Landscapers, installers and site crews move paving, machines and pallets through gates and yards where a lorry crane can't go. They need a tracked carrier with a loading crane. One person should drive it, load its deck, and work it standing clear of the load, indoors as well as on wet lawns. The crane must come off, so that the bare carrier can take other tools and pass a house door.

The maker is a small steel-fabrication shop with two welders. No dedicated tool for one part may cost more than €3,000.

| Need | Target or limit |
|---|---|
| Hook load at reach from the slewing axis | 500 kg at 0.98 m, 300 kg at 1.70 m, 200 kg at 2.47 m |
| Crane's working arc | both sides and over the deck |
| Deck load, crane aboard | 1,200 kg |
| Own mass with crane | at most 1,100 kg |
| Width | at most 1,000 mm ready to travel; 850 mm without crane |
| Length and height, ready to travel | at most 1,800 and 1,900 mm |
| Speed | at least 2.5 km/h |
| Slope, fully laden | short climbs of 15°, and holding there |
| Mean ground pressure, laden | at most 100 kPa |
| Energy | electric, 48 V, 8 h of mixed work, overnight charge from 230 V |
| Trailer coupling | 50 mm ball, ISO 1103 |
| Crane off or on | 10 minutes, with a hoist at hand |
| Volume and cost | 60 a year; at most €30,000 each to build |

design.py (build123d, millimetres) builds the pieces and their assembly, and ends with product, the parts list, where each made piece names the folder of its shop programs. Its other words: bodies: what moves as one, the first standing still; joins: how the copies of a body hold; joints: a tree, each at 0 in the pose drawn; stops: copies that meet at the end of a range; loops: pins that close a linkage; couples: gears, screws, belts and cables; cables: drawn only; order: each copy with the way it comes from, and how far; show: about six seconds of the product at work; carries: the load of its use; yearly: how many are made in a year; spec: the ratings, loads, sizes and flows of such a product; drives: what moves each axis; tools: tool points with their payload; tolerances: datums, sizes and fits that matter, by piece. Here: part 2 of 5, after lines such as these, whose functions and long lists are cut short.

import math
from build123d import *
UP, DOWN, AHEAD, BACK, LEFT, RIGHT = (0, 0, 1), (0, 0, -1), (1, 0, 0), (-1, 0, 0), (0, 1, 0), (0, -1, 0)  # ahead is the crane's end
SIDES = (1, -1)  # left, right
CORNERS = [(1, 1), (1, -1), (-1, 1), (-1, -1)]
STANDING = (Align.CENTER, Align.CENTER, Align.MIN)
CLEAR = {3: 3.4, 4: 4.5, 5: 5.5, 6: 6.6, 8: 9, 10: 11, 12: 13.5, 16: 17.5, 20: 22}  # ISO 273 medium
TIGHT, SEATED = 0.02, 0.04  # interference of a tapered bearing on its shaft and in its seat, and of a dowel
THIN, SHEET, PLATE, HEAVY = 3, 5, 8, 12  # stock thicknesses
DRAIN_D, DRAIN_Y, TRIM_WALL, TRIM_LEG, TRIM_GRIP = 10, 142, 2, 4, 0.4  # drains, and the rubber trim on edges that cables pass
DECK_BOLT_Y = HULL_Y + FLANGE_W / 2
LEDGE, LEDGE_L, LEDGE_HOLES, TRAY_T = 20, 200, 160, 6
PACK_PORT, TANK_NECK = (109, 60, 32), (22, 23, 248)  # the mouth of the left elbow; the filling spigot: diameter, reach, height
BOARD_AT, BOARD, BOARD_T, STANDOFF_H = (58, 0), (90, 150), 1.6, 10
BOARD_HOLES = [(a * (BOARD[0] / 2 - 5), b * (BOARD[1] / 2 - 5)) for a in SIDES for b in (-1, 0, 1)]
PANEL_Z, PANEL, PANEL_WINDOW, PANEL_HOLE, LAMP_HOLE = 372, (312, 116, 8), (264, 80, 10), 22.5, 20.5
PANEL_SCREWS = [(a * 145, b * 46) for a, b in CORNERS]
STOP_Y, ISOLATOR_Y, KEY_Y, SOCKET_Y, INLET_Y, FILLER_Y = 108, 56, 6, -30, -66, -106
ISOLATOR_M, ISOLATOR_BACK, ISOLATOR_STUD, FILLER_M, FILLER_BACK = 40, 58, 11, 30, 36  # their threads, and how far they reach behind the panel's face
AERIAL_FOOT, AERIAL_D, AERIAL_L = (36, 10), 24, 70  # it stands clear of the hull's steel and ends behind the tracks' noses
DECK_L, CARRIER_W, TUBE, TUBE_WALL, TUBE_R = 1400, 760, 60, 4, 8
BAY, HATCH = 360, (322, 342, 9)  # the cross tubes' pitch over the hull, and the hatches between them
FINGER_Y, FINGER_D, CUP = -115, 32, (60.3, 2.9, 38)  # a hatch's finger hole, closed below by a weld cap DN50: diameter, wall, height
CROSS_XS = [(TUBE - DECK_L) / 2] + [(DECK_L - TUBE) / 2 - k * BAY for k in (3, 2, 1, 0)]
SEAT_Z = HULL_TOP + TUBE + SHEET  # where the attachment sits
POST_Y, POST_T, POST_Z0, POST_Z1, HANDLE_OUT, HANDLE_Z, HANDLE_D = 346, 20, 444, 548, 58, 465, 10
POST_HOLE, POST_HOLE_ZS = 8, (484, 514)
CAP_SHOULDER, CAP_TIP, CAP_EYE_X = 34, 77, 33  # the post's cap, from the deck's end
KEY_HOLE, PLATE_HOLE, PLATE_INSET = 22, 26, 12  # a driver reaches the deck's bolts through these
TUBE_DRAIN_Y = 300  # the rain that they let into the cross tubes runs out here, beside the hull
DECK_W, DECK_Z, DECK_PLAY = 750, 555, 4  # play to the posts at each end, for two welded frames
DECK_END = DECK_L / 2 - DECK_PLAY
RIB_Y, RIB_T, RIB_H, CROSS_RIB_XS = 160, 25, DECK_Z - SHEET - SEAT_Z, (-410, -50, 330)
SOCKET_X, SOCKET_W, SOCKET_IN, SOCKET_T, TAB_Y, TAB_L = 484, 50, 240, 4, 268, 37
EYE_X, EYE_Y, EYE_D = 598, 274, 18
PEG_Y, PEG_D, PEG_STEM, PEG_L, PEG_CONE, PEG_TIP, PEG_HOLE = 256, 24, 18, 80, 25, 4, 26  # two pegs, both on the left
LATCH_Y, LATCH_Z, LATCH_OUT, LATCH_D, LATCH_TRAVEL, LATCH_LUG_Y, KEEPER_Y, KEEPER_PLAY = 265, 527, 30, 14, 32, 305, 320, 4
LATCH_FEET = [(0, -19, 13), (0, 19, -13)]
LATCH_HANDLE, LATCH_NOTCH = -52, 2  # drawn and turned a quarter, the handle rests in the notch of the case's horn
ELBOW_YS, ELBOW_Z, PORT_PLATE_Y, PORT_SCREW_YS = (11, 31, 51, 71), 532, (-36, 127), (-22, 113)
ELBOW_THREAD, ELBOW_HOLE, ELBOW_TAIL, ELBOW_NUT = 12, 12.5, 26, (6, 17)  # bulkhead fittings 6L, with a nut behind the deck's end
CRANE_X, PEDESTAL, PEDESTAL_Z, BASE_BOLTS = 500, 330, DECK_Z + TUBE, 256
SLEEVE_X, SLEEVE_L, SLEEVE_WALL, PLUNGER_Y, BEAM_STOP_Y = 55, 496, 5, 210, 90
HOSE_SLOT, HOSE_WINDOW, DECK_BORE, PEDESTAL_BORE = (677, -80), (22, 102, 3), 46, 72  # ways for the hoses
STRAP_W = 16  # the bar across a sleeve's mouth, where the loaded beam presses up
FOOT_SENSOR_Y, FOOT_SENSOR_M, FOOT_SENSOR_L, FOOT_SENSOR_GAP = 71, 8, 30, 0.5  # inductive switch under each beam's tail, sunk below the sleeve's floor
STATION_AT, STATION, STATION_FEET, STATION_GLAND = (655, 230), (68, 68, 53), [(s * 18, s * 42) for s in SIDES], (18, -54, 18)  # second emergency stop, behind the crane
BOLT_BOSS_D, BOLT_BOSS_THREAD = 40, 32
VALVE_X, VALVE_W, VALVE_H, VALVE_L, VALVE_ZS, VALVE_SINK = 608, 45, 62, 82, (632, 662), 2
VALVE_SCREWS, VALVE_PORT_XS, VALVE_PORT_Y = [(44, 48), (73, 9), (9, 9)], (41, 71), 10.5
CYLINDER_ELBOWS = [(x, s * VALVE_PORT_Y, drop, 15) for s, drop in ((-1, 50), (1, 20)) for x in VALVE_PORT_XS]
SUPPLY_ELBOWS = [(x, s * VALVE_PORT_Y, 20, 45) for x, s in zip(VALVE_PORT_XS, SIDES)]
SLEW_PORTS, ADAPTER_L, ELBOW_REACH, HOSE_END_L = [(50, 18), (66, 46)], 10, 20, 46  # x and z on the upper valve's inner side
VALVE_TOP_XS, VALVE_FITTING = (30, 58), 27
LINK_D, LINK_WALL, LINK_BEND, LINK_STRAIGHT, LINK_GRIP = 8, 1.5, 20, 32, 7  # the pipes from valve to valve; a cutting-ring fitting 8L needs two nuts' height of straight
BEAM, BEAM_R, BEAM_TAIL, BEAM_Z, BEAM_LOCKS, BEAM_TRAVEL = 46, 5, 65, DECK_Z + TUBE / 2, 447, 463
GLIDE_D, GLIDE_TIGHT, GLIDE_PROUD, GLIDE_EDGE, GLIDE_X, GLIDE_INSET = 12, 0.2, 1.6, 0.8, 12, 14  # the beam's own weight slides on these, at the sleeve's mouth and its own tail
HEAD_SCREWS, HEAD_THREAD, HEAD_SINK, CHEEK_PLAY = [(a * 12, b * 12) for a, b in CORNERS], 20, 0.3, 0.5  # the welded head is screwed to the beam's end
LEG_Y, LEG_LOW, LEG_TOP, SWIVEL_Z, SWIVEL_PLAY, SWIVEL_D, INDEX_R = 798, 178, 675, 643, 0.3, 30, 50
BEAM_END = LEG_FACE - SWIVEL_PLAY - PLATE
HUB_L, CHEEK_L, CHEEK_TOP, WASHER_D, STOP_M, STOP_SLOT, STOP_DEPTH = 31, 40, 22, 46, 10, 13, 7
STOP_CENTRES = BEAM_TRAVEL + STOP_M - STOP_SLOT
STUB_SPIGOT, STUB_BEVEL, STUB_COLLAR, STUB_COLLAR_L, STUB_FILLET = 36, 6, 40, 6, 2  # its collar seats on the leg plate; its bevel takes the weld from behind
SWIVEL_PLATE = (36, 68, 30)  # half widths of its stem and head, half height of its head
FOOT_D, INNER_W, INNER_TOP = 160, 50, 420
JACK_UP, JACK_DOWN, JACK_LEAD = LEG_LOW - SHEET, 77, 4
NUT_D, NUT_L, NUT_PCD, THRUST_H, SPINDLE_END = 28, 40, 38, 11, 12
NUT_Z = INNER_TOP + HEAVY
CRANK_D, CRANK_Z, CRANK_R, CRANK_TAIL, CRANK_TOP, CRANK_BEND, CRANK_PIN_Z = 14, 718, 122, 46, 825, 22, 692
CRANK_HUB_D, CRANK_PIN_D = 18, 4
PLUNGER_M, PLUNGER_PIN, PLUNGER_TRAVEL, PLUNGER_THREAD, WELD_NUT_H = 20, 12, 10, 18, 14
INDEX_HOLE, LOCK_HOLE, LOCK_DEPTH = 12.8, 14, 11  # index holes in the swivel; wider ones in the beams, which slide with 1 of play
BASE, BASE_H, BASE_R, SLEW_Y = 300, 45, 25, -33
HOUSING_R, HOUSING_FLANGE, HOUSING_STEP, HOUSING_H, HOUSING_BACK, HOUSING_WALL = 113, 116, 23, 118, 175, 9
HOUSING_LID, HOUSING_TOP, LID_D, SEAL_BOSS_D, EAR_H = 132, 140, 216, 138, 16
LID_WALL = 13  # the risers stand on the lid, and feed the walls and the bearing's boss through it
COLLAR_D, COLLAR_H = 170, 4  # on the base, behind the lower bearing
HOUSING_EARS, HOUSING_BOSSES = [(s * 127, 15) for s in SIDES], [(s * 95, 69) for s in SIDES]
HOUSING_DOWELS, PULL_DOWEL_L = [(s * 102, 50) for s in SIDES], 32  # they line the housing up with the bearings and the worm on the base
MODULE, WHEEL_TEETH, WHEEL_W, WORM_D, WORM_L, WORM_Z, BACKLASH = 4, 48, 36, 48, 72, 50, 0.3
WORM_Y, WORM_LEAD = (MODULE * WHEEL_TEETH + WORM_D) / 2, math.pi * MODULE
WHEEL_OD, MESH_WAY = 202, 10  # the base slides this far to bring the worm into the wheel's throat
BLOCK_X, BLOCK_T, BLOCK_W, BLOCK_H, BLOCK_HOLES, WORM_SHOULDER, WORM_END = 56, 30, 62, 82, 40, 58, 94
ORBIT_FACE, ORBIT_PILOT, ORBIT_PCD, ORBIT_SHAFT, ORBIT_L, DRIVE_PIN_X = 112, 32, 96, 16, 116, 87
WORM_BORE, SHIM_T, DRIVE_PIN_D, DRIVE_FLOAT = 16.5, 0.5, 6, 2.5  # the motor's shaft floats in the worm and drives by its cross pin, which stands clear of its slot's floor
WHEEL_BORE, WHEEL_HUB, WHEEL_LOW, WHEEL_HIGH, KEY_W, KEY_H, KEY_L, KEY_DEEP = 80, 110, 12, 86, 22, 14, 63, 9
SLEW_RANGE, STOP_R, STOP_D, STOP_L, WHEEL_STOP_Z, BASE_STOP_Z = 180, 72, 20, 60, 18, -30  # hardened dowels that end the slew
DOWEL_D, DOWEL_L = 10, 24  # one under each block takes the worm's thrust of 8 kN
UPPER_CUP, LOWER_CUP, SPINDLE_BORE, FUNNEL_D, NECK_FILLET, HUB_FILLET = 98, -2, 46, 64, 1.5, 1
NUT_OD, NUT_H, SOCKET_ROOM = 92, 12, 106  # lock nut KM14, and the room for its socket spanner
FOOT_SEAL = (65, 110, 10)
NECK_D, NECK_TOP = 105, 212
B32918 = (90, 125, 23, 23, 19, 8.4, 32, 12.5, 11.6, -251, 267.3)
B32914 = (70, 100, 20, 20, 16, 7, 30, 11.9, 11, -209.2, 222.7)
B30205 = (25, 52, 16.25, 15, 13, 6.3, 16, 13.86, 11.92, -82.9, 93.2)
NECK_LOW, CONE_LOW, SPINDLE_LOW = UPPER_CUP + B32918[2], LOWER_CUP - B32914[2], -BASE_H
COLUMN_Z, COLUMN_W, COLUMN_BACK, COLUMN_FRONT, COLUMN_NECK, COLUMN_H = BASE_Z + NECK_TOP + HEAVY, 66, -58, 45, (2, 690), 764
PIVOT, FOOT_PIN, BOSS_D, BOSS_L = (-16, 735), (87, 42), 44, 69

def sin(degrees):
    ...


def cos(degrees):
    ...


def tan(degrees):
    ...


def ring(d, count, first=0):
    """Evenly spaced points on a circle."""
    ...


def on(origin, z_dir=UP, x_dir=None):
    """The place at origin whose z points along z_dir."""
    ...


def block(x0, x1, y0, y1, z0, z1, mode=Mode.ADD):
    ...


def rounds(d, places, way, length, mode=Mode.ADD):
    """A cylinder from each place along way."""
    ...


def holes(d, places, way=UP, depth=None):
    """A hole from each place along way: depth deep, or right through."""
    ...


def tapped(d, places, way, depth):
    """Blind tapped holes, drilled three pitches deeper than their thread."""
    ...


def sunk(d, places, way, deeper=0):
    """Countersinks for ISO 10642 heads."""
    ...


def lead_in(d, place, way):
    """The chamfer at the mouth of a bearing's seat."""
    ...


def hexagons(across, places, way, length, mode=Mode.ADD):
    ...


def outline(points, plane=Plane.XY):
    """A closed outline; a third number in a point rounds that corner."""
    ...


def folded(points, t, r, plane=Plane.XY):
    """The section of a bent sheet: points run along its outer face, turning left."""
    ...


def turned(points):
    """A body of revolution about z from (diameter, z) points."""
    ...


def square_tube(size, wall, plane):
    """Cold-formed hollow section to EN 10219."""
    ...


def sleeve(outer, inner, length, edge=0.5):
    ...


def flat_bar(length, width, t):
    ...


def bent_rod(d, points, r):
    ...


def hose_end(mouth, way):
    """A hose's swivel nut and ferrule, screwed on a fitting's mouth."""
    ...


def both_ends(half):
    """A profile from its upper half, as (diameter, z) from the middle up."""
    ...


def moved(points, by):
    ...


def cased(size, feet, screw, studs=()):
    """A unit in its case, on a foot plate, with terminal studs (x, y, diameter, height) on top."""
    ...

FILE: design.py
def make_control_board():
    with BuildPart() as board:
        Box(*BOARD, BOARD_T, align=STANDING)
        holes(3.2, BOARD_HOLES)
    return board.part


def make_standoff():
    with BuildPart() as standoff:
        hexagons(5.5, [(0, 0, 0)], UP, STANDOFF_H)
        rounds(3, [(0, 0)], DOWN, 6)
        holes(3, [(0, 0, STANDOFF_H)], DOWN, 7)
    return standoff.part


def make_switch_panel():
    with BuildPart() as panel:
        with BuildSketch():
            RectangleRounded(*PANEL)
        extrude(amount=THIN)
        holes(CLEAR[6], PANEL_SCREWS)
        holes(PANEL_HOLE, [(y, 0) for y in (STOP_Y, KEY_Y, INLET_Y, SOCKET_Y)])
        for d, y in ((ISOLATOR_M, ISOLATOR_Y), (FILLER_M, FILLER_Y)):
            holes(d + 0.5, [(y, 0)])
    return panel.part


def panel_unit(thread, depth, front):
    """A unit for a round hole: its thread and depth behind the face, its outline (diameter, z) in front."""
    with BuildPart() as unit:
        turned([(0, -depth), (thread - 3, -depth), (thread - 3, -13), (thread, -12), (thread, 0), *front, (0, front[-1][1])])
    return unit.part


def make_stop_button():
    return panel_unit(22, 42, [(29.5, 0), (29.5, 11), (18, 11), (18, 20), (40, 20), (40, 39, 9)])


def make_stop_station():
    """It stands on the attachment's deck, with its button 650 above the floor."""
    with BuildPart() as station:
        add(cased(STATION, STATION_FEET, 5))
        add(Pos(0, 0, STATION[2]) * make_stop_button())
        rounds(16, [STATION_GLAND], LEFT, 22)
    return station.part


def make_isolator():
    with BuildPart() as switch:
        add(panel_unit(ISOLATOR_M, ISOLATOR_BACK - 16, [(52, 0), (52, 8), (36, 8), (36, 16)]))
        block(-5, 5, -24, 24, 16, 36)
        rounds(10, [(s * ISOLATOR_STUD, 0, -ISOLATOR_BACK) for s in SIDES], UP, 18)
        holes(7, [(0, 15, 27)], AHEAD)  # for a padlock
    return switch.part


def make_oil_filler():
    """An elbow that looks up, under its breather cap; y is up."""
    neck, out = TANK_NECK[0], 32
    with BuildPart() as filler:
        add(panel_unit(FILLER_M, 14, [(38, 0), (38, 5)]))
        rounds(neck, [(0, 0)], DOWN, FILLER_BACK)
        add(bent_rod(28, [(0, 0, 2), (0, 0, out), (0, out, out)], 20))
        rounds(42, [(0, out - 4, out)], LEFT, 18)
    return filler.part


def make_foot_sensor():
    with BuildPart() as sensor:
        turned([(0, 0), (FOOT_SENSOR_M, 0), (FOOT_SENSOR_M, 6 - FOOT_SENSOR_L), (6, 6 - FOOT_SENSOR_L), (6, -FOOT_SENSOR_L), (0, -FOOT_SENSOR_L)])
    return sensor.part


def make_key_switch():
    with BuildPart() as switch:
        add(panel_unit(22, 42, [(29.5, 0), (29.5, 11), (20, 11), (20, 18)]))
        block(-1, 1, -10, 10, 18, 40)
    return switch.part


def make_panel_socket():
    return panel_unit(22, 30, [(30, 0), (30, 6), (26, 6), (26, 22)])


def make_oil_coupler():
    return panel_unit(22, 24, [(30, 0), (30, 12), (27, 12), (27, 36), (19, 36), (19, 46)])


def make_lamp():
    return panel_unit(20, 20, [(50, 0), (50, 16, 6)])


def make_aerial():
    foot, rise = AERIAL_FOOT
    return panel_unit(20, 20, [(foot, 0), (foot, rise, 3), (AERIAL_D, rise), (AERIAL_D, AERIAL_L, 10)])


TAG_T, TAG_END, SERRATED_T = 0.8, (21.5, 0, 2), 0.7


def make_earth_tag():
    """A crimp ring terminal M6; its wire leaves along x."""
    with BuildPart() as tag:
        rounds(12, [(0, 0)], UP, TAG_T)
        block(0, 12, -1.5, 1.5, 0, TAG_T)
        rounds(4.9, [TAG_END], BACK, 10.5)
        holes(6.4, [(0, 0)])
    return tag.part


def edge_trim(t, length):
    """A length of rubber channel that grips a plate's edge; the plate lies above z = 0."""
    inside = (t - TRIM_GRIP) / 2
    with BuildPart() as trim:
        block(-inside - TRIM_WALL, inside + TRIM_WALL, -length / 2, length / 2, -TRIM_WALL, TRIM_LEG)
        block(-inside, inside, -length, length, 0, TRIM_LEG, Mode.SUBTRACT)
    return trim.part


def make_hose_grommet():
    return round_grommet(DECK_BORE)


def round_grommet(hole):
    """The plate lies below z = 0."""
    with BuildPart() as grommet:
        flange, bore = round(1.14 * hole), hole - 6
        turned([(bore, 2), (flange, 2), (flange, 0), (hole, 0), (hole, -SHEET), (flange, -SHEET), (flange, -SHEET - 2), (bore, -SHEET - 2)])
    return grommet.part


def slot_grommet(length, width, r):
    """The plate lies below z = 0."""
    with BuildPart() as grommet:
        for grow, z, height, mode in ((0, -SHEET, SHEET, Mode.ADD), (3, 0, 2, Mode.ADD), (3, -SHEET - 2, 2, Mode.ADD), (-TRIM_WALL, -SHEET - 2, SHEET + 4, Mode.SUBTRACT)):
            with BuildSketch(Plane.XY.offset(z)):
                RectangleRounded(length + 2 * grow, width + 2 * grow, r + grow)
            extrude(amount=height, mode=mode)
    return grommet.part


# ================================================================ Carrier deck
CROSS_L = CARRIER_W - 2 * TUBE
DECK_BOLTS = [(x, s * DECK_BOLT_Y) for x in CROSS_XS[1:] for s in SIDES]
BAY_XS, HATCH_LEDGE_X = [x + BAY / 2 for x in CROSS_XS[1:-1]], (BAY - TUBE - LEDGE) / 2
HATCH_XS, HATCH_SCREWS = BAY_XS[::2], [(a * HATCH_LEDGE_X, b * LEDGE_HOLES / 2) for a, b in CORNERS]


def make_deck_rail():
    with BuildPart() as rail:
        extrude(square_tube(TUBE, TUBE_WALL, Plane.YZ), DECK_L / 2, both=True)
    return rail.part


def make_cross_tube():
    with BuildPart() as tube:
        extrude(square_tube(TUBE, TUBE_WALL, Plane.XZ), CROSS_L / 2, both=True)
        holes(CLEAR[12], [(0, s * DECK_BOLT_Y, 0) for s in SIDES], DOWN, TUBE)
        holes(KEY_HOLE, [(0, s * DECK_BOLT_Y, 0) for s in SIDES], UP, TUBE)
        holes(DRAIN_D, [(0, s * TUBE_DRAIN_Y, 0) for s in SIDES], DOWN, TUBE)
    return tube.part


def make_carrier_plate():
    with BuildPart() as plate:
        with BuildSketch():
            RectangleRounded(DECK_L - 2 * PLATE_INSET, CARRIER_W - 2 * PLATE_INSET, 10)
            with Locations(*[(x, 0) for x in HATCH_XS]):
                RectangleRounded(HATCH[0] + 2, HATCH[1] + 2, HATCH[2] + 1, mode=Mode.SUBTRACT)
            with Locations((-SOCKET_X, PEG_Y)):  # the rear peg's hole is long, for the frames' tolerance
                SlotCenterToCenter(2 * DECK_PLAY, PEG_HOLE, mode=Mode.SUBTRACT)
        extrude(amount=SHEET)
        holes(PLATE_HOLE, DECK_BOLTS)
        holes(PEG_HOLE, [(SOCKET_X, PEG_Y)])
    return plate.part


def make_hatch():  # one over the motor controllers, one over the board and the power pack
    with BuildPart() as hatch:
        with BuildSketch():
            RectangleRounded(*HATCH)
        extrude(amount=-SHEET)
        holes(CLEAR[6], HATCH_SCREWS)
        sunk(6, HATCH_SCREWS, DOWN)
        holes(FINGER_D, [(0, FINGER_Y)])
    return hatch.part


def make_finger_cup():
    d, wall, height = CUP
    with BuildPart() as cup:
        turned([(0, -height), (d, -height, 18), (d, 0), (d - 2 * wall, 0), (d - 2 * wall, wall - height, 18 - wall), (0, wall - height)])
    return cup.part


def make_bay_wall():  # keeps what the tracks throw out of the hull
    return flat_bar(BAY - TUBE, PLATE, TUBE)


def make_corner_post():
    """x runs out from the deck's end."""
    with BuildPart() as post:
        with BuildSketch(Plane.XY.offset(POST_Z0)):
            with Locations((POST_T / 2, 0)):
                RectangleRounded(POST_T, TUBE, 3)
        extrude(amount=POST_Z1 - POST_Z0)
        holes(POST_HOLE, [(0, 0, z) for z in POST_HOLE_ZS], AHEAD)
    return post.part


def make_post_cap():
    with BuildPart() as cap:
        extrude(outline([(0, -TUBE / 2, 2), (CAP_SHOULDER, -TUBE / 2, 6), (CAP_TIP, 0, 12), (CAP_SHOULDER, TUBE / 2, 6), (0, TUBE / 2, 2)]), SHEET, dir=UP)
        holes(HANDLE_D + 0.2, [(HANDLE_OUT, 0)])
        holes(EYE_D, [(CAP_EYE_X, 0)])  # lashing eye
    return cap.part


HANDLE_PATH, HANDLE_BEND = [(POST_T, 0, HANDLE_Z), (HANDLE_OUT, 0, HANDLE_Z), (HANDLE_OUT, 0, POST_Z1 + SHEET - 1)], 16


def make_post_handle():
    return bent_rod(HANDLE_D, HANDLE_PATH, HANDLE_BEND)


def make_keeper():
    """The spring bolt shoots through its slot, wherever the attachment lies between the posts; z is the bolt's height."""
    slot, end, tip = LATCH_D + KEEPER_PLAY, LATCH_OUT + DECK_PLAY, LATCH_OUT + 22
    with BuildPart() as keeper:
        extrude(outline([(POST_T, -22), (tip, -18, 10), (tip, 18, 10), (POST_T, 20)], Plane.XZ), PLATE / 2, both=True)
        holes(slot, [(end, 0, 0)], LEFT)
        block(0, end, -PLATE, PLATE, -slot / 2, slot / 2, Mode.SUBTRACT)
    return keeper.part


# ================================================================ Attachment deck and pedestal
DECK_UNDER = DECK_Z - SHEET
SOCKET_TABS = [s * (SOCKET_W - SOCKET_T) / 2 for s in SIDES]
BEAM_STOPS, FOOT_SENSORS = ([(CRANE_X + s * SLEEVE_X, s * y) for s in SIDES] for y in (BEAM_STOP_Y, FOOT_SENSOR_Y))
FOOT_SENSOR_Z = DECK_Z + SLEEVE_WALL - FOOT_SENSOR_GAP
LATCH_SCREWS = [(s * (LATCH_Y + y), LATCH_Z - s * z) for s in SIDES for x, y, z in LATCH_FEET]


def make_deck():
    with BuildPart() as deck:
        extrude(folded([(DECK_W / 2, SEAT_Z), (DECK_W / 2, DECK_Z), (-DECK_W / 2, DECK_Z), (-DECK_W / 2, SEAT_Z)], SHEET, SHEET, Plane.YZ), DECK_END, both=True)
        with BuildSketch(Plane.XY.offset(DECK_Z)):
            with Locations(*[(a * SOCKET_X, b * DECK_W / 2) for a, b in CORNERS]):  # mouths of the side sockets
                Rectangle(SOCKET_W + 1, 4 * SHEET + 2)
            with Locations(*[(a * SOCKET_X + x, b * TAB_Y) for a, b in CORNERS for x in SOCKET_TABS]):
                Rectangle(SHEET, TAB_L + 1)
            with Locations(HOSE_SLOT):
                RectangleRounded(*HOSE_WINDOW)
        extrude(amount=-TUBE, mode=Mode.SUBTRACT)
        holes(EYE_D, [(a * EYE_X, b * EYE_Y) for a, b in CORNERS])
        holes(DECK_BORE, [(CRANE_X, SLEW_Y)])  # hoses
        holes(STOP_M, BEAM_STOPS)
        holes(FOOT_SENSOR_M, FOOT_SENSORS)
        holes(5, moved(STATION_FEET, STATION_AT))
    return deck.part


def make_deck_end():
    half = DECK_W / 2 - SHEET - 0.2
    with BuildPart() as end:
        extrude(outline([(-half, SEAT_Z), (half, SEAT_Z), (half, DECK_UNDER, SHEET), (-half, DECK_UNDER, SHEET)], Plane.YZ), PLATE / 2, both=True)
        holes(6, [(0, y, z) for y, z in LATCH_SCREWS] + [(0, y, LATCH_Z) for y in PORT_SCREW_YS], AHEAD)
        holes(ELBOW_HOLE, [(0, y, ELBOW_Z) for y in ELBOW_YS], AHEAD)
    return end.part


def make_deck_rib():
    return flat_bar(2 * (DECK_END - PLATE), RIB_H, RIB_T)


def make_cross_rib():
    return flat_bar(2 * RIB_Y - RIB_T, RIB_H, RIB_T)


def make_side_socket():
    """A channel under the deck that takes a stake; y runs outward."""
    with BuildPart() as socket:
        extrude(folded([(-SOCKET_W / 2, DECK_Z), (-SOCKET_W / 2, SEAT_Z), (SOCKET_W / 2, SEAT_Z), (SOCKET_W / 2, DECK_Z)], SOCKET_T, SOCKET_T,
                       Plane.XZ.offset(-SOCKET_IN)), DECK_W / 2 - SOCKET_IN, dir=LEFT)
        for y0, y1 in ((SOCKET_IN, TAB_Y - TAB_L / 2), (TAB_Y + TAB_L / 2, DECK_W / 2)):
            block(-SOCKET_W, SOCKET_W, y0, y1, DECK_UNDER, DECK_Z, Mode.SUBTRACT)
        holes(PEG_STEM + 0.5, [(0, PEG_Y)])  # a peg's stem on the left, a drain on the right
    return socket.part


def make_guide_peg():
    """The pegs have centred the attachment before it reaches the posts, and find no holes if it hangs the wrong way round."""
    with BuildPart() as peg:
        turned([(0, -PEG_L), (PEG_TIP, -PEG_L), (PEG_D, PEG_CONE - PEG_L), (PEG_D, 0), (PEG_STEM, 0), (PEG_STEM, RIB_H - 1), (PEG_STEM - 2, RIB_H), (0, RIB_H)])
    return peg.part


def make_pedestal_wall():
    half, inner = PEDESTAL / 2, SLEEVE_X + TUBE / 2
    with BuildPart() as wall:
        extrude(folded([(inner, -half), (half, -half), (half, half), (inner, half)], SHEET, SHEET), PEDESTAL_Z - DECK_Z, dir=UP)
    return wall.part


def make_pedestal_filler():
    return flat_bar(2 * SLEEVE_X - TUBE, PEDESTAL_Z - DECK_Z, SHEET)


BASE_HOLES = [(a * BASE_BOLTS / 2, b * BASE_BOLTS / 2) for a, b in CORNERS]


def make_pedestal_top():
    with BuildPart() as top:
        with BuildSketch():
            RectangleRounded(PEDESTAL, PEDESTAL, 2 * SHEET)
        extrude(amount=PLATE)
        holes(CLEAR[16], BASE_HOLES)
        holes(PEDESTAL_BORE, [(0, SLEW_Y)])
    return top.part


def make_pedestal_boss():
    with BuildPart() as boss:
        Cylinder(BOLT_BOSS_D / 2, PEDESTAL_Z - DECK_Z, align=STANDING)
        tapped(16, [(0, 0, PEDESTAL_Z - DECK_Z)], DOWN, BOLT_BOSS_THREAD)
    return boss.part


FLOOR_GLIDES, TAIL_GLIDES = ([(s * GLIDE_X, y) for s in SIDES] for y in (SLEEVE_L / 2 - GLIDE_INSET, BEAM_TAIL + GLIDE_INSET))


def make_beam_sleeve():
    with BuildPart() as tube:
        extrude(square_tube(TUBE, SLEEVE_WALL, Plane.XZ), SLEEVE_L / 2, both=True)
        holes(CLEAR[PLUNGER_M], [(0, PLUNGER_Y, 0)], UP, TUBE)
        for d, y in ((STOP_M, BEAM_STOP_Y), (FOOT_SENSOR_M, FOOT_SENSOR_Y)):  # tapped together with the deck
            holes(d, [(0, y, 0)], DOWN, TUBE)
        holes(GLIDE_D, FLOOR_GLIDES, DOWN, TUBE)
    return tube.part


def make_sleeve_strap():
    return flat_bar(TUBE - 2 * SLEEVE_WALL, STRAP_W, PLATE)


VALVE_HOLES = [[(VALVE_X + x, z + h) for x, h in VALVE_SCREWS] for z in VALVE_ZS]


def make_valve_bracket():
    x0, x1, end, top = CRANE_X + SLEEVE_X - TUBE / 2, CRANE_X + SLEEVE_X + TUBE / 2, VALVE_X + VALVE_L, VALVE_ZS[1] + VALVE_H
    with BuildPart() as bracket:
        foot = [(x0, PEDESTAL_Z), (x1, PEDESTAL_Z), (x1, DECK_Z), (x1 + 26, DECK_Z), (x1 + 58, VALVE_ZS[0], 6)]
        extrude(outline([*foot, (end + 2, VALVE_ZS[0], 4), (end + 2, top, 4), (x0 + 40, top, 20), (x0, top - 40, 20)], Plane.XZ), PLATE / 2, both=True)
        holes(6, [(x, 0, z) for pair in VALVE_HOLES for x, z in pair], LEFT)
    return bracket.part


def elbow_way(swing):
    return Vector(sin(swing), cos(swing), 0)


def diverter(elbows, side_ports=()):
    """The body runs along +x and the coil along -x. Of its six ports, two have pipe fittings on top and four have hoses."""
    half = VALVE_W / 2
    with BuildPart() as valve:
        block(0, VALVE_L, -half, half, 0, VALVE_H)
        block(-51, -1, -half + 0.5, half - 0.5, 4, VALVE_H)
        chamfer(valve.edges().filter_by(Axis.X), 1)
        rounds(19, [(1, 0, 34)], BACK, 58)
        hexagons(13, [(-57, 0, 34)], BACK, 16)
        block(-48, -20, -14, 14, VALVE_H, VALVE_H + 27)
        rounds(16, [(-48, 0, VALVE_H + 16)], BACK, 12)
        hexagons(22, [(x, 0, VALVE_H) for x in VALVE_TOP_XS], UP, 12)
        rounds(21, [(x, 0, VALVE_H) for x in VALVE_TOP_XS], UP, VALVE_FITTING)
        for d, depth in ((LINK_D, LINK_GRIP), (LINK_D - 2 * LINK_WALL, VALVE_FITTING)):
            holes(d, [(x, 0, VALVE_H + VALVE_FITTING) for x in VALVE_TOP_XS], DOWN, depth)
        for x, y, drop, swing in elbows:
            hexagons(17, [(x, y, 0)], DOWN, ADAPTER_L)
            rounds(14, [(x, y, 0)], DOWN, drop + 7)
            rounds(13, [(x, y, -drop)], elbow_way(swing), ELBOW_REACH)
            hose_end(Vector(x, y, -drop) + elbow_way(swing) * ELBOW_REACH, elbow_way(swing))
        for x, z in side_ports:
            hexagons(19, [(x, half, z)], LEFT, ADAPTER_L)
            hose_end((x, half + ADAPTER_L, z), LEFT)
        holes(CLEAR[6], [(x, 0, z) for x, z in VALVE_SCREWS], LEFT)
        for s in SIDES:
            holes(11, [(x, s * half, z) for x, z in VALVE_SCREWS], (0, -s, 0), VALVE_SINK)
    return valve.part


def make_diverter_valve():
    """The lower one picks the lift or the telescope."""
    return diverter(CYLINDER_ELBOWS)


def make_supply_valve():
    """The upper one picks the slew, or passes the oil on."""
    return diverter(SUPPLY_ELBOWS, SLEW_PORTS)


LINK_ENDS = [(0, s * (PLATE + VALVE_W) / 2, z + VALVE_H + VALVE_FITTING - LINK_GRIP) for s, z in zip((-1, 1), VALVE_ZS)]
LINK_PATH = [LINK_ENDS[0], *[(0, y, LINK_ENDS[1][2] + LINK_STRAIGHT + LINK_BEND) for x, y, z in LINK_ENDS], LINK_ENDS[1]]


def make_link_pipe():
    with BuildPart() as pipe:
        add(bent_rod(LINK_D, LINK_PATH, LINK_BEND))
        add(bent_rod(LINK_D - 2 * LINK_WALL, LINK_PATH, LINK_BEND), mode=Mode.SUBTRACT)
    return pipe.part


def make_port_plate():
    with BuildPart() as plate:
        block(0, THIN, *PORT_PLATE_Y, LATCH_Z - 18, LATCH_Z + 18)
        holes(CLEAR[6], [(0, y, LATCH_Z) for y in PORT_SCREW_YS], AHEAD)
        holes(ELBOW_HOLE, [(0, y, ELBOW_Z) for y in ELBOW_YS], AHEAD)
    return plate.part


def make_port_elbow():
    """A capped bulkhead elbow, spare for a tool's oil line; z runs out from the plate, x points down."""
    with BuildPart() as elbow:
        rounds(ELBOW_THREAD, [(0, 0)], DOWN, ELBOW_TAIL)
        rounds(15, [(0, 0)], UP, 44)
        for z0, h in ((0, 10), (20, 12)):
            with BuildSketch(Plane.XY.offset(z0)):
                RegularPolygon(8.5, 6, major_radius=False)
            extrude(amount=h)
        block(-8, 8, -8, 8, 37, 53)
        rounds(14, [(0, 0, 45)], AHEAD, 16)
        with BuildSketch(Plane((14, 0, 45), UP, AHEAD)):
            RegularPolygon(8.5, 6, major_radius=False)
        extrude(amount=15)
    return elbow.part


LATCH_AXIS = LATCH_OUT + DECK_PLAY  # from the deck's end face


def make_latch_case():
    """x runs out from the deck's end, y toward the corner post."""
    with BuildPart() as case:
        block(0, THIN, -36, 33, -19, 19)
        for y in (-33, 29):
            extrude(outline([(0, -18), (LATCH_AXIS + 14, -13, 12), (LATCH_AXIS + 14, 13, 12), (0, 18)], Plane.XZ.offset(-y)), 4, dir=LEFT)
        rounds(19, [(LATCH_AXIS, -30, 0)], LEFT, 60)
        drawn = LATCH_HANDLE - LATCH_TRAVEL
        block(LATCH_AXIS - 9, LATCH_AXIS + 9, drawn + LATCH_D / 2 + 0.5, -29, 12, 16)  # the horn
        holes(LATCH_D + 1, [(LATCH_AXIS, drawn + LATCH_NOTCH, 0)])
        holes(LATCH_D + 0.2, [(LATCH_AXIS, 0, 0)], LEFT)
        holes(17, [(LATCH_AXIS, 25 - LATCH_TRAVEL - 4, 0)], LEFT, LATCH_TRAVEL + 4)  # the spring's room
        holes(CLEAR[6], LATCH_FEET, AHEAD, THIN)
    return case.part


def make_latch_lug():
    """Welded to the deck's end right beside the keeper: the carrier's weight passes through it, not through the latch's screws."""
    with BuildPart() as lug:
        extrude(outline([(0, -20), (LATCH_AXIS + 15, -14, 12), (LATCH_AXIS + 15, 14, 12), (0, 20)], Plane.XZ), HEAVY / 2, both=True)
        holes(LATCH_D + 0.5, [(LATCH_AXIS, 0, 0)], LEFT)
    return lug.part


def make_latch_bolt():
    tip = KEEPER_Y + PLATE / 2 + 18 - LATCH_Y
    with BuildPart() as bolt:
        add(bent_rod(LATCH_D, [(LATCH_AXIS, tip, 0), (LATCH_AXIS, LATCH_HANDLE, 0), (LATCH_AXIS + 46, LATCH_HANDLE, 0)], 12))
        chamfer(bolt.faces().sort_by(Axis.Y)[-1].edges(), 2)
        rounds(16.8, [(LATCH_AXIS, 21, 0)], LEFT, 4)
    return bolt.part

def make_plunger_body():
    with BuildPart() as body:
        rounds(PLUNGER_M, [(0, 0)], DOWN, PLUNGER_THREAD)
        hexagons(22, [(0, 0, 0)], UP, 7)
        rounds(20, [(0, 0, 7)], UP, 12)
        holes(PLUNGER_PIN + 0.06, [(0, 0)])
        holes(PLUNGER_PIN + 3, [(0, 0, 2)], UP, PLUNGER_TRAVEL + 3)  # the spring's room
    return body.part


def make_plunger_pin():
    tip, collar = -PLUNGER_THREAD - PLUNGER_TRAVEL, PLUNGER_PIN + 2.8
    with BuildPart() as pin:
        turned([(0, tip), (PLUNGER_PIN - 1.6, tip), (PLUNGER_PIN, tip + 0.8), (PLUNGER_PIN, 2), (collar, 2), (collar, 5), (PLUNGER_PIN, 5), (PLUNGER_PIN, 19.3),
                (19, 19.3), (17, 30), (28, 35, 1.5), (28, 41, 3), (0, 42)])
    return pin.part


# ================================================================ Outriggers
def make_beam():  # solid, for the 10 kN on a foot that has lifted the near track
    """Quenched and tempered bar, on which nothing is welded."""
    with BuildPart() as beam:
        with BuildSketch(Plane.XZ.offset(-BEAM_TAIL)):
            RectangleRounded(BEAM, BEAM, BEAM_R)
        extrude(amount=BEAM_END - BEAM_TAIL, dir=LEFT)
        holes(LOCK_HOLE, [(0, PLUNGER_Y + y, BEAM / 2) for y in (0, BEAM_LOCKS)], DOWN, LOCK_DEPTH)
        holes(GLIDE_D, [(x, y, BEAM / 2) for x, y in TAIL_GLIDES], DOWN, SLEEVE_WALL)
        tapped(8, [(x, BEAM_END, z) for x, z in HEAD_SCREWS], RIGHT, HEAD_THREAD)
        with BuildSketch(Plane.XY.offset(-BEAM / 2)):  # the stop screw runs in this groove, and the foot's switch looks into it until the beam is out
            with Locations((0, BEAM_STOP_Y + BEAM_TRAVEL / 2)):
                SlotCenterToCenter(STOP_CENTRES, STOP_SLOT, rotation=90)
        extrude(amount=STOP_DEPTH, mode=Mode.SUBTRACT)
    return beam.part


def make_glide():
    with BuildPart() as glide:
        Cylinder((GLIDE_D + GLIDE_TIGHT) / 2, SLEEVE_WALL + GLIDE_PROUD, align=STANDING)
        chamfer(glide.edges().filter_by(GeomType.CIRCLE), GLIDE_EDGE)
    return glide.part


def swivel_plate():
    """z = 0 is the leg's swivel axis."""
    low, (stem, head, high) = BEAM_Z - BEAM / 2 - SWIVEL_Z - 3, SWIVEL_PLATE
    with BuildPart() as plate:
        extrude(outline([(s * x, z, r) for s, order in ((1, 1), (-1, -1))
                         for x, z, r in [(stem, low, 6), (stem, -high, 12), (head, -high, 10), (head, high, 10)][::order]], Plane.XZ), PLATE, dir=LEFT)
    return plate.part


def make_beam_plate():
    with BuildPart() as plate:
        add(swivel_plate())
        holes(STUB_COLLAR + 1, [(0, 0, 0)], LEFT)
        holes(INDEX_HOLE, [(s * INDEX_R, 0, 0) for s in SIDES], LEFT)
        screws = [(x, PLATE, BEAM_Z - SWIVEL_Z + z) for x, z in HEAD_SCREWS]
        holes(CLEAR[8], screws, LEFT)
        sunk(8, screws, RIGHT, HEAD_SINK)
    return plate.part


def make_leg_plate():
    with BuildPart() as plate:
        add(swivel_plate())
        holes(STUB_SPIGOT + 0.4, [(0, 0, 0)], LEFT)
        holes(PLUNGER_M, [(INDEX_R, 0, 0)], LEFT)
    return plate.part


def make_beam_cheek():
    low = BEAM_Z - BEAM / 2
    with BuildPart() as cheek:
        extrude(outline([(0, low + 2), (0, SWIVEL_Z), (-CHEEK_TOP, SWIVEL_Z, 4), (-CHEEK_L, low + BEAM + 2, 6), (-CHEEK_L, low + 2, 5)], Plane.YZ), SHEET / 2, both=True)
    return cheek.part


def make_swivel_hub():
    with BuildPart() as hub:
        add(sleeve(BEAM, SWIVEL_D, HUB_L))
        holes(6, [(0, 0, HUB_L / 2)], AHEAD, BEAM)
    return hub.part


STUB_L = 2 * PLATE + SWIVEL_PLAY + HUB_L + 0.2


def stub_profiles():
    """From the spigot's end to the collar, and from the journal's end to the collar."""
    journal, collar = SWIVEL_D - SWIVEL_PLAY, PLATE + STUB_COLLAR_L
    return ([(STUB_SPIGOT - 2 * STUB_BEVEL, 0), (STUB_SPIGOT, STUB_BEVEL), (STUB_SPIGOT, PLATE), (STUB_COLLAR, PLATE)],
            [(journal - 2, STUB_L), (journal, STUB_L - 1), (journal, collar, STUB_FILLET), (STUB_COLLAR, collar)])


def make_swivel_stub():
    """Its bevel is welded full and dressed flush before the leg's tube covers it; the running face has no weld."""
    spigot, journal = stub_profiles()
    with BuildPart() as stub:
        turned([(0, 0), *spigot, *journal[::-1], (0, STUB_L)])
        tapped(12, [(0, 0, STUB_L)], DOWN, 24)
    return stub.part


def make_swivel_washer():
    return sleeve(WASHER_D, CLEAR[12], SHEET, 0)


def make_leg_tube():
    with BuildPart() as tube:
        extrude(square_tube(TUBE, TUBE_WALL, Plane.XY), LEG_TOP - PLATE - LEG_LOW)
    return tube.part


def square_cap(size, t, hole):
    with BuildPart() as cap:
        with BuildSketch():
            RectangleRounded(size, size, TUBE_R)
        extrude(amount=t)
        holes(hole, [(0, 0)])
    return cap.part


def make_leg_cap():
    return square_cap(TUBE, PLATE, SPINDLE_END + 0.3)


def make_inner_leg():
    with BuildPart() as tube:
        extrude(square_tube(INNER_W, TUBE_WALL, Plane.XY), INNER_TOP - SHEET)
    return tube.part


NUT_SCREWS = ring(NUT_PCD, 2, 45)


def make_nut_seat():
    with BuildPart() as seat:
        add(square_cap(INNER_W - 2, HEAVY, NUT_D + 0.4))
        holes(4, NUT_SCREWS)
    return seat.part


def make_foot():
    with BuildPart() as foot:
        Cylinder(FOOT_D / 2, SHEET, align=STANDING)
        holes(DRAIN_D, [(0, 0)])
    return foot.part


def make_jack_nut():
    with BuildPart() as nut:
        turned([(20.1, 10 - NUT_L), (NUT_D, 10 - NUT_L), (NUT_D, 0), (47, 0), (47, 10), (20.1, 10)])
        holes(CLEAR[4], NUT_SCREWS)
    return nut.part


SCREW_LOW, THRUST_Z = NUT_Z + 10 - NUT_L - JACK_DOWN, LEG_TOP - PLATE - THRUST_H


def make_jack_screw():  # Tr20x4
    with BuildPart() as screw:
        turned([(0, SCREW_LOW), (20, SCREW_LOW), (20, THRUST_Z), (SPINDLE_END, THRUST_Z), (SPINDLE_END, CRANK_PIN_Z + 9), (SPINDLE_END - 1, CRANK_PIN_Z + 10),
                (0, CRANK_PIN_Z + 10)])
        holes(8, [(0, 0, SCREW_LOW)], UP, 18)
        holes(CRANK_PIN_D, [(0, 0, CRANK_PIN_Z)], AHEAD)
    return screw.part


def make_thrust_race():
    """Bearing 51201: the housing washer with its balls."""
    with BuildPart() as race:
        turned([(14, THRUST_H), (28, THRUST_H), (28, 7.3), (23, 7.3), (23, 3.7), (17, 3.7), (17, 7.3), (14, 7.3)])
    return race.part


def make_thrust_washer():
    return sleeve(27.8, SPINDLE_END, 3.7, 0.2)


CRANK_HUB = CRANK_Z - CRANK_D / 2 - LEG_TOP - 0.3


def make_crank_hub():
    with BuildPart() as hub:
        turned([(SPINDLE_END + 0.1, 0), (CRANK_HUB_D, 0), (CRANK_HUB_D, CRANK_HUB - 8), (CRANK_D, CRANK_HUB - 3), (CRANK_D, CRANK_HUB), (0, CRANK_HUB),
                (0, CRANK_HUB - 8), (SPINDLE_END + 0.1, CRANK_HUB - 8)])
        holes(CRANK_PIN_D, [(0, 0, CRANK_PIN_Z - LEG_TOP - 0.3)], AHEAD)
    return hub.part


CRANK_PATH = [(0, -CRANK_TAIL, 0), (0, CRANK_R, 0), (0, CRANK_R, CRANK_TOP - CRANK_Z)]


def make_crank():
    return bent_rod(CRANK_D, CRANK_PATH, CRANK_BEND)


# ================================================================ Slewing gear; the origin is on the slewing axis at the base's top
HOUSING_SCREWS = HOUSING_EARS + HOUSING_BOSSES
BLOCK_SCREWS = [(a * (BLOCK_X + BLOCK_T / 2), WORM_Y + b * BLOCK_HOLES / 2) for a, b in CORNERS]
BLOCK_DOWELS = [(s * (BLOCK_X + BLOCK_T / 2), WORM_Y) for s in SIDES]
BASE_SINK = 20  # counterbores of the screws that go up into housing and bearing blocks
BASE_BORE, HOUSING_BORE, BLOCK_BORE = B32914[1] - 8, B32918[1] - 9, B30205[1] - 10  # behind the bearings' cups
BLOCK_SEAT = WORM_SHOULDER + B30205[2] + SHIM_T - BLOCK_X
LOWER_SEAT, UPPER_SEAT, WORM_SEAT, SEAL_SEAT = (size[1] - SEATED for size in (B32914, B32918, B30205, FOOT_SEAL))
BASE_SEATS = [(LOWER_SEAT, LOWER_CUP), (SOCKET_ROOM, LOWER_CUP - B32914[4] - 1), (SEAL_SEAT, FOOT_SEAL[2] - BASE_H)]  # bored from below, up to these heights
STOP_LAG = 2 * math.degrees(math.asin(STOP_D / 2 / STOP_R))  # the angle between two dowels that touch
WHEEL_STOP, BASE_STOPS = (-STOP_R, 0), [(-STOP_R * cos(a), -STOP_R * sin(a)) for a in (-STOP_LAG, SLEW_RANGE + STOP_LAG)]
BASE_DOWELS = [(STOP_D, BASE_STOPS, BASE_STOP_Z), (DOWEL_D, BLOCK_DOWELS, -DOWEL_L / 2), (DOWEL_D, HOUSING_DOWELS, BASE_SINK - BASE_H - 1)]
PULL_DOWEL_IN, DOWEL_POSITION = 12, 0.03  # into the housing; the zone that each of their holes lies in, so that both dowels enter
FILL_PLUG, ORBIT_SCREWS, PAD_HALF = (0, 130), ring(ORBIT_PCD, 2, -45), 46


def make_crane_base():
    with BuildPart() as base:
        with BuildSketch():
            with Locations((0, -SLEW_Y)):
                RectangleRounded(BASE, BASE, BASE_R)
        extrude(amount=-BASE_H)
        rounds(COLLAR_D, [(0, 0)], UP, COLLAR_H)
        holes(CLEAR[16], moved(BASE_HOLES, (0, -SLEW_Y)))
        for d, places, z in BASE_DOWELS:
            holes(d - SEATED, [(x, y, z) for x, y in places], UP, BASE_H)
            holes(d - 0.3, [(x, y, z) for x, y in places], DOWN, 2)
        holes(CLEAR[DOWEL_D], [(x, y, -BASE_H) for x, y in HOUSING_DOWELS], UP, BASE_SINK)
        for d, z in BASE_SEATS:
            holes(d, [(0, 0, z)], DOWN, BASE_H)
        lead_in(LOWER_SEAT, (0, 0, BASE_SEATS[1][1]), UP)
        lead_in(SEAL_SEAT, (0, 0, -BASE_H), UP)
        holes(BASE_BORE, [(0, 0)])
        for d, head, places in ((12, 20, HOUSING_SCREWS), (10, 18, BLOCK_SCREWS)):
            holes(CLEAR[d], places)
            holes(head, [(x, y, -BASE_H) for x, y in places], UP, BASE_SINK)
    return base.part


def housing_plan(r, side, back, corner):
    """Round in front, with flat sides that run back past the worm."""
    with BuildSketch() as plan:
        with BuildLine():
            ThreePointArc((-r, 0), (0, -r), (r, 0))
            Polyline((r, 0), (side, back), (-side, back), (-r, 0))
        make_face()
        fillet(plan.vertices().group_by(Axis.Y)[-1], corner)
    return plan.sketch


def housing_outside():
    slope = [(HOUSING_BACK - 32, HOUSING_H), (HOUSING_BACK + 4, HOUSING_H - 24), (HOUSING_BACK + 4, HOUSING_TOP), (HOUSING_BACK - 32, HOUSING_TOP)]
    with BuildPart() as body:
        loft([housing_plan(HOUSING_R + 1, 108, HOUSING_BACK, 8), Pos(0, 0, HOUSING_H) * housing_plan(HOUSING_R - 1.5, 105.5, HOUSING_BACK - 2.5, 6)], ruled=True)
        extrude(outline(slope, Plane.YZ), BASE, both=True, mode=Mode.SUBTRACT)
        loft([housing_plan(HOUSING_FLANGE + 0.5, 109.5, HOUSING_BACK + 1.5, 9),
              Pos(0, 0, HOUSING_STEP) * housing_plan(HOUSING_FLANGE, 109, HOUSING_BACK + 1, 9)], ruled=True)
        turned([(0, HOUSING_H - 1), (LID_D + 1, HOUSING_H - 1), (LID_D, HOUSING_LID, 4), (SEAL_BOSS_D + 1, HOUSING_LID, 3), (SEAL_BOSS_D, HOUSING_TOP), (0, HOUSING_TOP)])
        for x, y in HOUSING_EARS:
            ear = lambda e: [(x * 0.85, y - 19 + e), *[(x * 1.12 - math.copysign(e, x), y - s * (14 - e), 13 - e) for s in SIDES], (x * 0.85, y + 19 - e)]
            loft([outline(ear(draft), Plane.XY.offset(z)) for z, draft in ((0, 0), (EAR_H, 0.5))], ruled=True)
        pad = lambda e: [(98, WORM_Y - PAD_HALF - 3 + e), (ORBIT_FACE + 4 - e, WORM_Y - PAD_HALF + e), (ORBIT_FACE + 4 - e, WORM_Y + PAD_HALF + 2 - e),
                         (98, WORM_Y + PAD_HALF + 3 - e)]
        loft([outline(pad(draft), Plane.XY.offset(z)) for z, draft in ((0, 0), (WORM_Z + PAD_HALF, 2))], ruled=True)  # the motor's pad
        rounds(26, [(*FILL_PLUG, HOUSING_H - 1)], UP, 4)
    return body.part


def housing_room():
    """What the core leaves."""
    r, back, roof = HOUSING_R - HOUSING_WALL, HOUSING_BACK - HOUSING_WALL - 2, HOUSING_H - HOUSING_WALL
    boss = B32918[1] + 20  # round the upper bearing
    with BuildPart() as room:
        # The round wall thickens toward the lid, so it freezes from the foot up
        loft([housing_plan(r + 0.5, 97.5, back + 1, 7), Pos(0, 0, WORM_Z + WHEEL_W / 2) * housing_plan(r - 1, 96, back, 6),
              Pos(0, 0, roof) * housing_plan(r - 5, 95.5, back - 1, 5)], ruled=True)
        extrude(outline([(HOUSING_BACK - 36, roof), (back + 2, roof - 18), (back + 2, roof)], Plane.YZ), BASE, both=True, mode=Mode.SUBTRACT)
        with Locations((0, 0, UPPER_CUP - 9)):
            Cone(boss / 2, boss / 2 + 2, 40, align=STANDING, mode=Mode.SUBTRACT)
        turned([(boss + 3, roof - 1), (LID_D - 20, roof - 1), (LID_D - 20, HOUSING_LID - LID_WALL, 4), (boss + 4, HOUSING_LID - LID_WALL, 4)])
        rounds(26, HOUSING_BOSSES, UP, 30, Mode.SUBTRACT)
        rounds(2 * DOWEL_D, HOUSING_DOWELS, UP, 24, Mode.SUBTRACT)
    return room.part


def make_slew_housing():
    with BuildPart() as housing:
        add(housing_outside())
        add(housing_room(), mode=Mode.SUBTRACT)
        for d, depth in ((DOWEL_D + TIGHT, PULL_DOWEL_IN + 1), (DOWEL_D - 0.3, PULL_DOWEL_IN + 3)):
            holes(d, HOUSING_DOWELS, UP, depth)
        holes(UPPER_SEAT, [(0, 0, UPPER_CUP)], UP, HOUSING_TOP)
        lead_in(UPPER_SEAT, (0, 0, HOUSING_TOP), DOWN)
        holes(HOUSING_BORE, [(0, 0)])
        holes(12, HOUSING_EARS)
        tapped(12, HOUSING_BOSSES, UP, 20)
        holes(ORBIT_PILOT, [(ORBIT_FACE, WORM_Y, WORM_Z)], BACK, 20)
        block(ORBIT_FACE, ORBIT_FACE + 10, WORM_Y - PAD_HALF - 4, HOUSING_BACK + 5, -1, HOUSING_H, Mode.SUBTRACT)  # the motor's seat
        holes(8, [(ORBIT_FACE, WORM_Y - y, WORM_Z + x) for x, y in ORBIT_SCREWS], BACK, 20)
        holes(16, [(*FILL_PLUG, HOUSING_TOP)], DOWN, 40)
    return housing.part


def make_fill_plug():
    with BuildPart() as plug:
        turned([(0, -12), (15, -12), (16, -11.5), (16, 0), (21, 0), (21, 3), (0, 3)])
        hexagons(8, [(0, 0, 3)], DOWN, 7, Mode.SUBTRACT)
    return plug.part


def make_pull_dowel():
    with BuildPart() as part:
        add(dowel(DOWEL_D, PULL_DOWEL_L))
        holes(5, [(0, 0)], UP, 14)  # tapped M6, for a puller
    return part.part


def make_worm_shim():  # picked from 0.1 to 1 thick, to leave the worm 0.05 of end play
    return sleeve(B30205[1] - 0.2, BLOCK_BORE, SHIM_T, 0)


def make_worm_block():
    """z runs from the face that takes the bearing, y up from the worm's axis."""
    with BuildPart() as part:
        block(-BLOCK_W / 2, BLOCK_W / 2, -WORM_Z, BLOCK_H - WORM_Z, 0, BLOCK_T)
        holes(WORM_SEAT, [(0, 0)], UP, BLOCK_SEAT)
        lead_in(WORM_SEAT, (0, 0, 0), UP)
        holes(BLOCK_BORE, [(0, 0)])
        tapped(10, [(s * BLOCK_HOLES / 2, -WORM_Z, BLOCK_T / 2) for s in SIDES], LEFT, 18)
        for d, depth in ((DOWEL_D + TIGHT, DOWEL_L / 2 + 1), (DOWEL_D - 0.3, DOWEL_L / 2 + 3)):
            holes(d, [(0, -WORM_Z, BLOCK_T / 2)], LEFT, depth)
    return part.part


WORM_TIP, WORM_ROOT, WORM_NECK, WORM_JOURNAL = WORM_D + 2 * MODULE, WORM_D - 2.4 * MODULE, 32, B30205[0] + TIGHT
GROOVE_TIP = WORM_LEAD / 2 - 2.4 * MODULE * tan(20)
WORM_TAIL, SLOT_FLOOR, SLOT_W = WORM_SHOULDER + B30205[3] + 2, DRIVE_PIN_X - DRIVE_PIN_D / 2 - DRIVE_FLOAT, DRIVE_PIN_D + 0.2


def worm_blank(stock=0):
    """stock: what is left on the bearing seats for grinding, a side."""
    seat, lead = WORM_JOURNAL + 2 * stock, 1 + stock
    with BuildPart() as blank:
        half = [(WORM_TIP, WORM_L / 2 - 3), (WORM_TIP - 6, WORM_L / 2), (WORM_NECK, WORM_L / 2), (WORM_NECK, WORM_SHOULDER), (seat, WORM_SHOULDER)]
        turned([(0, -WORM_TAIL), (seat - 2 * lead, -WORM_TAIL), (seat, lead - WORM_TAIL), *both_ends(half), (seat, WORM_END - lead), (seat - 2 * lead, WORM_END),
                (WORM_BORE, WORM_END), (WORM_BORE, WORM_END - 18), (0, WORM_END - 18)])
    return blank.part


def make_worm():
    flank, turns = (WORM_TIP / 2 + 1 - WORM_ROOT / 2) * tan(20), math.ceil(WORM_L / 2 / WORM_LEAD) + 1
    groove = outline([(WORM_ROOT / 2, -GROOVE_TIP / 2), (WORM_TIP / 2 + 1, -GROOVE_TIP / 2 - flank), (WORM_TIP / 2 + 1, GROOVE_TIP / 2 + flank),
                      (WORM_ROOT / 2, GROOVE_TIP / 2)], Plane.XZ)
    one_turn = Solid.sweep(groove.face(), Wire([Edge.make_helix(WORM_LEAD, WORM_LEAD, WORM_D / 2)]), is_frenet=True)
    with BuildPart() as worm:
        add(worm_blank())
        for k in range(-turns, turns):
            add(Pos(0, 0, k * WORM_LEAD) * one_turn, mode=Mode.SUBTRACT)
        block(-SLOT_W / 2, SLOT_W / 2, -20, 20, SLOT_FLOOR, WORM_END, Mode.SUBTRACT)  # takes the motor shaft's cross pin
    return worm.part


def tooth_gap(h):
    """A gap's section, h above the wheel's middle. Away from the middle the worm's thread leans aside and stands less deep, as a shifted rack does."""
    pitch, worm_r = MODULE * WHEEL_TEETH / 2, math.hypot(WORM_D / 2, h)
    pressure = lambda r: math.acos(pitch * cos(20) / r)
    involute = lambda r: math.tan(pressure(r)) - pressure(r)
    at_pitch = WORM_LEAD / 4 + BACKLASH / 2 - (worm_r - WORM_D / 2) * tan(20)
    aside = WORM_LEAD * math.atan2(h, WORM_D / 2) / (2 * math.pi)
    root, tip = WORM_Y - math.sqrt((WORM_TIP / 2 + 0.2 * MODULE) ** 2 - h ** 2), WHEEL_OD / 2 + 1
    flank = lambda r, s: Vector(0, r, WORM_Z + h).rotate(Axis.Z, math.degrees(aside / pitch + s * (at_pitch / pitch + involute(r) - involute(pitch))))
    radii = (root, (root + tip) / 2, tip)
    with BuildLine() as line:
        for s in SIDES:
            ThreePointArc(*[flank(r, s) for r in radii])
        for r in (root, tip):
            Line(*[flank(r, s) for s in SIDES])
    return Face(Wire(line.edges()))


def make_worm_wheel():
    """Throated, so that the worm bears along lines: 340 MPa at the peak torque."""
    low, high, edge = WORM_Z - WHEEL_W / 2, WORM_Z + WHEEL_W / 2, HUB_FILLET + 0.2
    with BuildPart() as gap:
        loft([tooth_gap(k * (WHEEL_W / 4 + 0.25)) for k in range(-2, 3)])
    with BuildPart() as wheel:
        turned([(WHEEL_BORE, WHEEL_LOW + edge), (WHEEL_BORE + 2 * edge, WHEEL_LOW), (WHEEL_HUB, WHEEL_LOW), (WHEEL_HUB, low), (WHEEL_OD, low), (WHEEL_OD, high),
                (WHEEL_HUB, high), (WHEEL_HUB, WHEEL_HIGH), (WHEEL_BORE + 2 * edge, WHEEL_HIGH), (WHEEL_BORE, WHEEL_HIGH - edge)])
        with Locations((0, 0, WORM_Z)):
            Torus(WORM_Y, WORM_D / 2 - MODULE, mode=Mode.SUBTRACT)
        with PolarLocations(0, WHEEL_TEETH, 180 / WHEEL_TEETH):
            add(gap.part, mode=Mode.SUBTRACT)
        block(0, WHEEL_BORE / 2 + KEY_H - KEY_DEEP + 0.4, -KEY_W / 2, KEY_W / 2, WHEEL_LOW, WHEEL_HIGH, Mode.SUBTRACT)
        holes(STOP_D - SEATED, [WHEEL_STOP])
    return wheel.part


def make_wheel_key():  # DIN 6885 A
    with BuildPart() as key:
        with BuildSketch():
            SlotOverall(KEY_L, KEY_W)
        extrude(amount=KEY_H)
    return key.part


def make_wheel_spacer():  # faced to length so that the nut leaves the bearings no play
    bore, nose, top = B32914[0] + 0.3, B32914[0] + 8, WHEEL_LOW - LOWER_CUP
    with BuildPart() as spacer:
        turned([(bore, 0.5), (bore + 1, 0), (nose, 0), (nose, top / 2), (BASE_BORE - 2, top / 2), (BASE_BORE - 2, top - 0.5), (BASE_BORE - 3, top), (bore + 1, top), (bore, top - 0.5)])
    return spacer.part


KEY_SEAT = on((WHEEL_BORE / 2 - KEY_DEEP, 0, (WHEEL_LOW + WHEEL_HIGH) / 2), AHEAD, UP)


def spindle_profiles():
    """Its outside from below, and the hoses' way from above."""
    lower, upper, seal, nut_end = B32914[0], B32918[0], FOOT_SEAL[0], CONE_LOW - NUT_H
    seal_face = [(seal - 2, SPINDLE_LOW), (seal, SPINDLE_LOW + 1.5), (seal, nut_end)]
    nut_thread = [(lower - 3, nut_end), (lower, nut_end + 1.5), (lower, CONE_LOW + 4)]
    lower_seat = [(lower + TIGHT, CONE_LOW + 5), (lower + TIGHT, WHEEL_LOW + 2, HUB_FILLET)]
    wheel_seat = [(WHEEL_BORE - 2, WHEEL_LOW + 2), (WHEEL_BORE - 0.08, WHEEL_LOW + 3), (WHEEL_BORE - 0.08, WHEEL_HIGH, HUB_FILLET)]
    upper_seat = [(upper - 1, WHEEL_HIGH), (upper + TIGHT, WHEEL_HIGH + 2), (upper + TIGHT, NECK_LOW, NECK_FILLET)]
    neck = [(NECK_D - 3, NECK_LOW), (NECK_D, NECK_LOW + 4), (NECK_D, NECK_TOP - 8), (NECK_D - 20, NECK_TOP)]
    hose_way = [(FUNNEL_D, NECK_TOP), (FUNNEL_D, NECK_TOP - 45), (SPINDLE_BORE, NECK_TOP - 65), (SPINDLE_BORE, SPINDLE_LOW + 2), (SPINDLE_BORE + 4, SPINDLE_LOW)]
    return seal_face + nut_thread + lower_seat + wheel_seat + upper_seat + neck, hose_way


def make_spindle():
    with BuildPart() as spindle:
        outside, hose_way = spindle_profiles()
        turned(outside + hose_way)
        add(KEY_SEAT * make_wheel_key(), mode=Mode.SUBTRACT)
    return spindle.part


def make_spindle_nut():  # KM14
    with BuildPart() as nut:
        add(sleeve(NUT_OD, B32914[0], NUT_H, 0))
        with PolarLocations(NUT_OD / 2, 4):
            Box(7, 8, 3 * NUT_H, mode=Mode.SUBTRACT)
    return nut.part


def shaft_seal(r, outside, w):
    """Its closed face lies at z = 0, its lip below."""
    h = outside - r
    with BuildPart() as seal:
        turned([(r + a * h, -b * w) for a, b in [(0.93, 0), (1, 0.1), (1, 0.9), (0.93, 1), (0.72, 1), (0.72, 0.28), (0.36, 0.28), (0.4, 0.9), (0.28, 0.95),
                                                 (0, 0.72), (0.24, 0.28), (0.26, 0)]])
    return seal.part


def taper_cup(size):
    bore, outside, width, cone, cup, roller, count, angle, lean, apex, slant = size
    with BuildPart() as part:
        turned([(outside - 3, 0), (outside, 1.5), (outside, cup), (0.16 + 2 * (cup - apex) * tan(angle), cup), (0.16 - 2 * apex * tan(angle), 0)])
    return part.part


def taper_cone(size):
    bore, outside, width, cone, cup, roller, count, angle, lean, apex, slant = size
    half, long, low, high = angle - lean, 0.68 * cone, width - 0.87 * cone, width - 0.19 * cone
    d_low, d_high = (2 * (z - apex) * tan(lean - half) + 0.4 for z in (low, high))
    with BuildPart() as part:
        turned([(bore, width - cone), (d_low + 0.24 * roller, width - cone), (d_low + 0.24 * roller, low), (d_low, low), (d_high, high),
                (d_high + 0.7 * roller, high), (d_high + 0.7 * roller, width), (bore + 2 * NECK_FILLET, width), (bore, width - NECK_FILLET)])
        with Locations(*[Rot(0, 0, 360 * k / count) * Pos(0, 0, apex) * Rot(0, lean, 0) * Pos(0, 0, slant) for k in range(count)]):
            Cone((slant - long / 2) * tan(half), (slant + long / 2) * tan(half), long)
    return part.part


ORBIT_PORTS = [(-16, 104, 40), (-16, 44, 72)]  # the mouths of its two fittings
ORBIT_COLLAR, ORBIT_COLLAR_Z, ORBIT_COLLAR_L = 24, 20, 8  # its own thrust bearing holds its shaft here


def make_orbit_motor():
    """z runs out from its flange, x is up."""
    with BuildPart() as motor:
        extrude(outline([(50, -50, 11), (25, 25, 30), (-50, 50, 11), (-25, -25, 30)]), 10, dir=UP)
        turned([(0, -4), (ORBIT_PILOT - 0.1, -4), (ORBIT_PILOT - 0.1, 0), (56, 0), (56, 40), (70, 44), (70, 76), (66, 76), (66, 80), (76, 80),
                (76, ORBIT_L - 4), (68, ORBIT_L), (0, ORBIT_L)])
        rounds(11, [(x, y, ORBIT_L) for x, y in ring(50, 5)], UP, 3)
        for x, y, z in ORBIT_PORTS:
            rounds(14, [(x, 0, z)], LEFT, y)
            hexagons(19, [(x, y, z)], RIGHT, ADAPTER_L)
            hose_end((x, y, z), LEFT)
        holes(ORBIT_SHAFT + 0.1, [(0, 0, -4)], UP, 44)
        holes(ORBIT_COLLAR + 0.1, [(0, 0, ORBIT_COLLAR_Z - 0.05)], UP, ORBIT_COLLAR_L + 0.1)
        holes(CLEAR[8], ORBIT_SCREWS)
    return motor.part


def make_orbit_shaft():  # with its cross pin
    with BuildPart() as shaft:
        rounds(ORBIT_SHAFT - 0.04, [(0, 0, 39.9)], DOWN, 72)
        rounds(ORBIT_COLLAR, [(0, 0, ORBIT_COLLAR_Z)], UP, ORBIT_COLLAR_L)
        rounds(DRIVE_PIN_D, [(0, -12, DRIVE_PIN_X - ORBIT_FACE)], LEFT, 24)
    return shaft.part


# ================================================================ Column; the origin is on the slewing axis at the top of its flange
COLUMN_IN = COLUMN_W / 2 - SHEET
HEAD_FRONT = PIVOT[0] + BOSS_D / 2 + 8
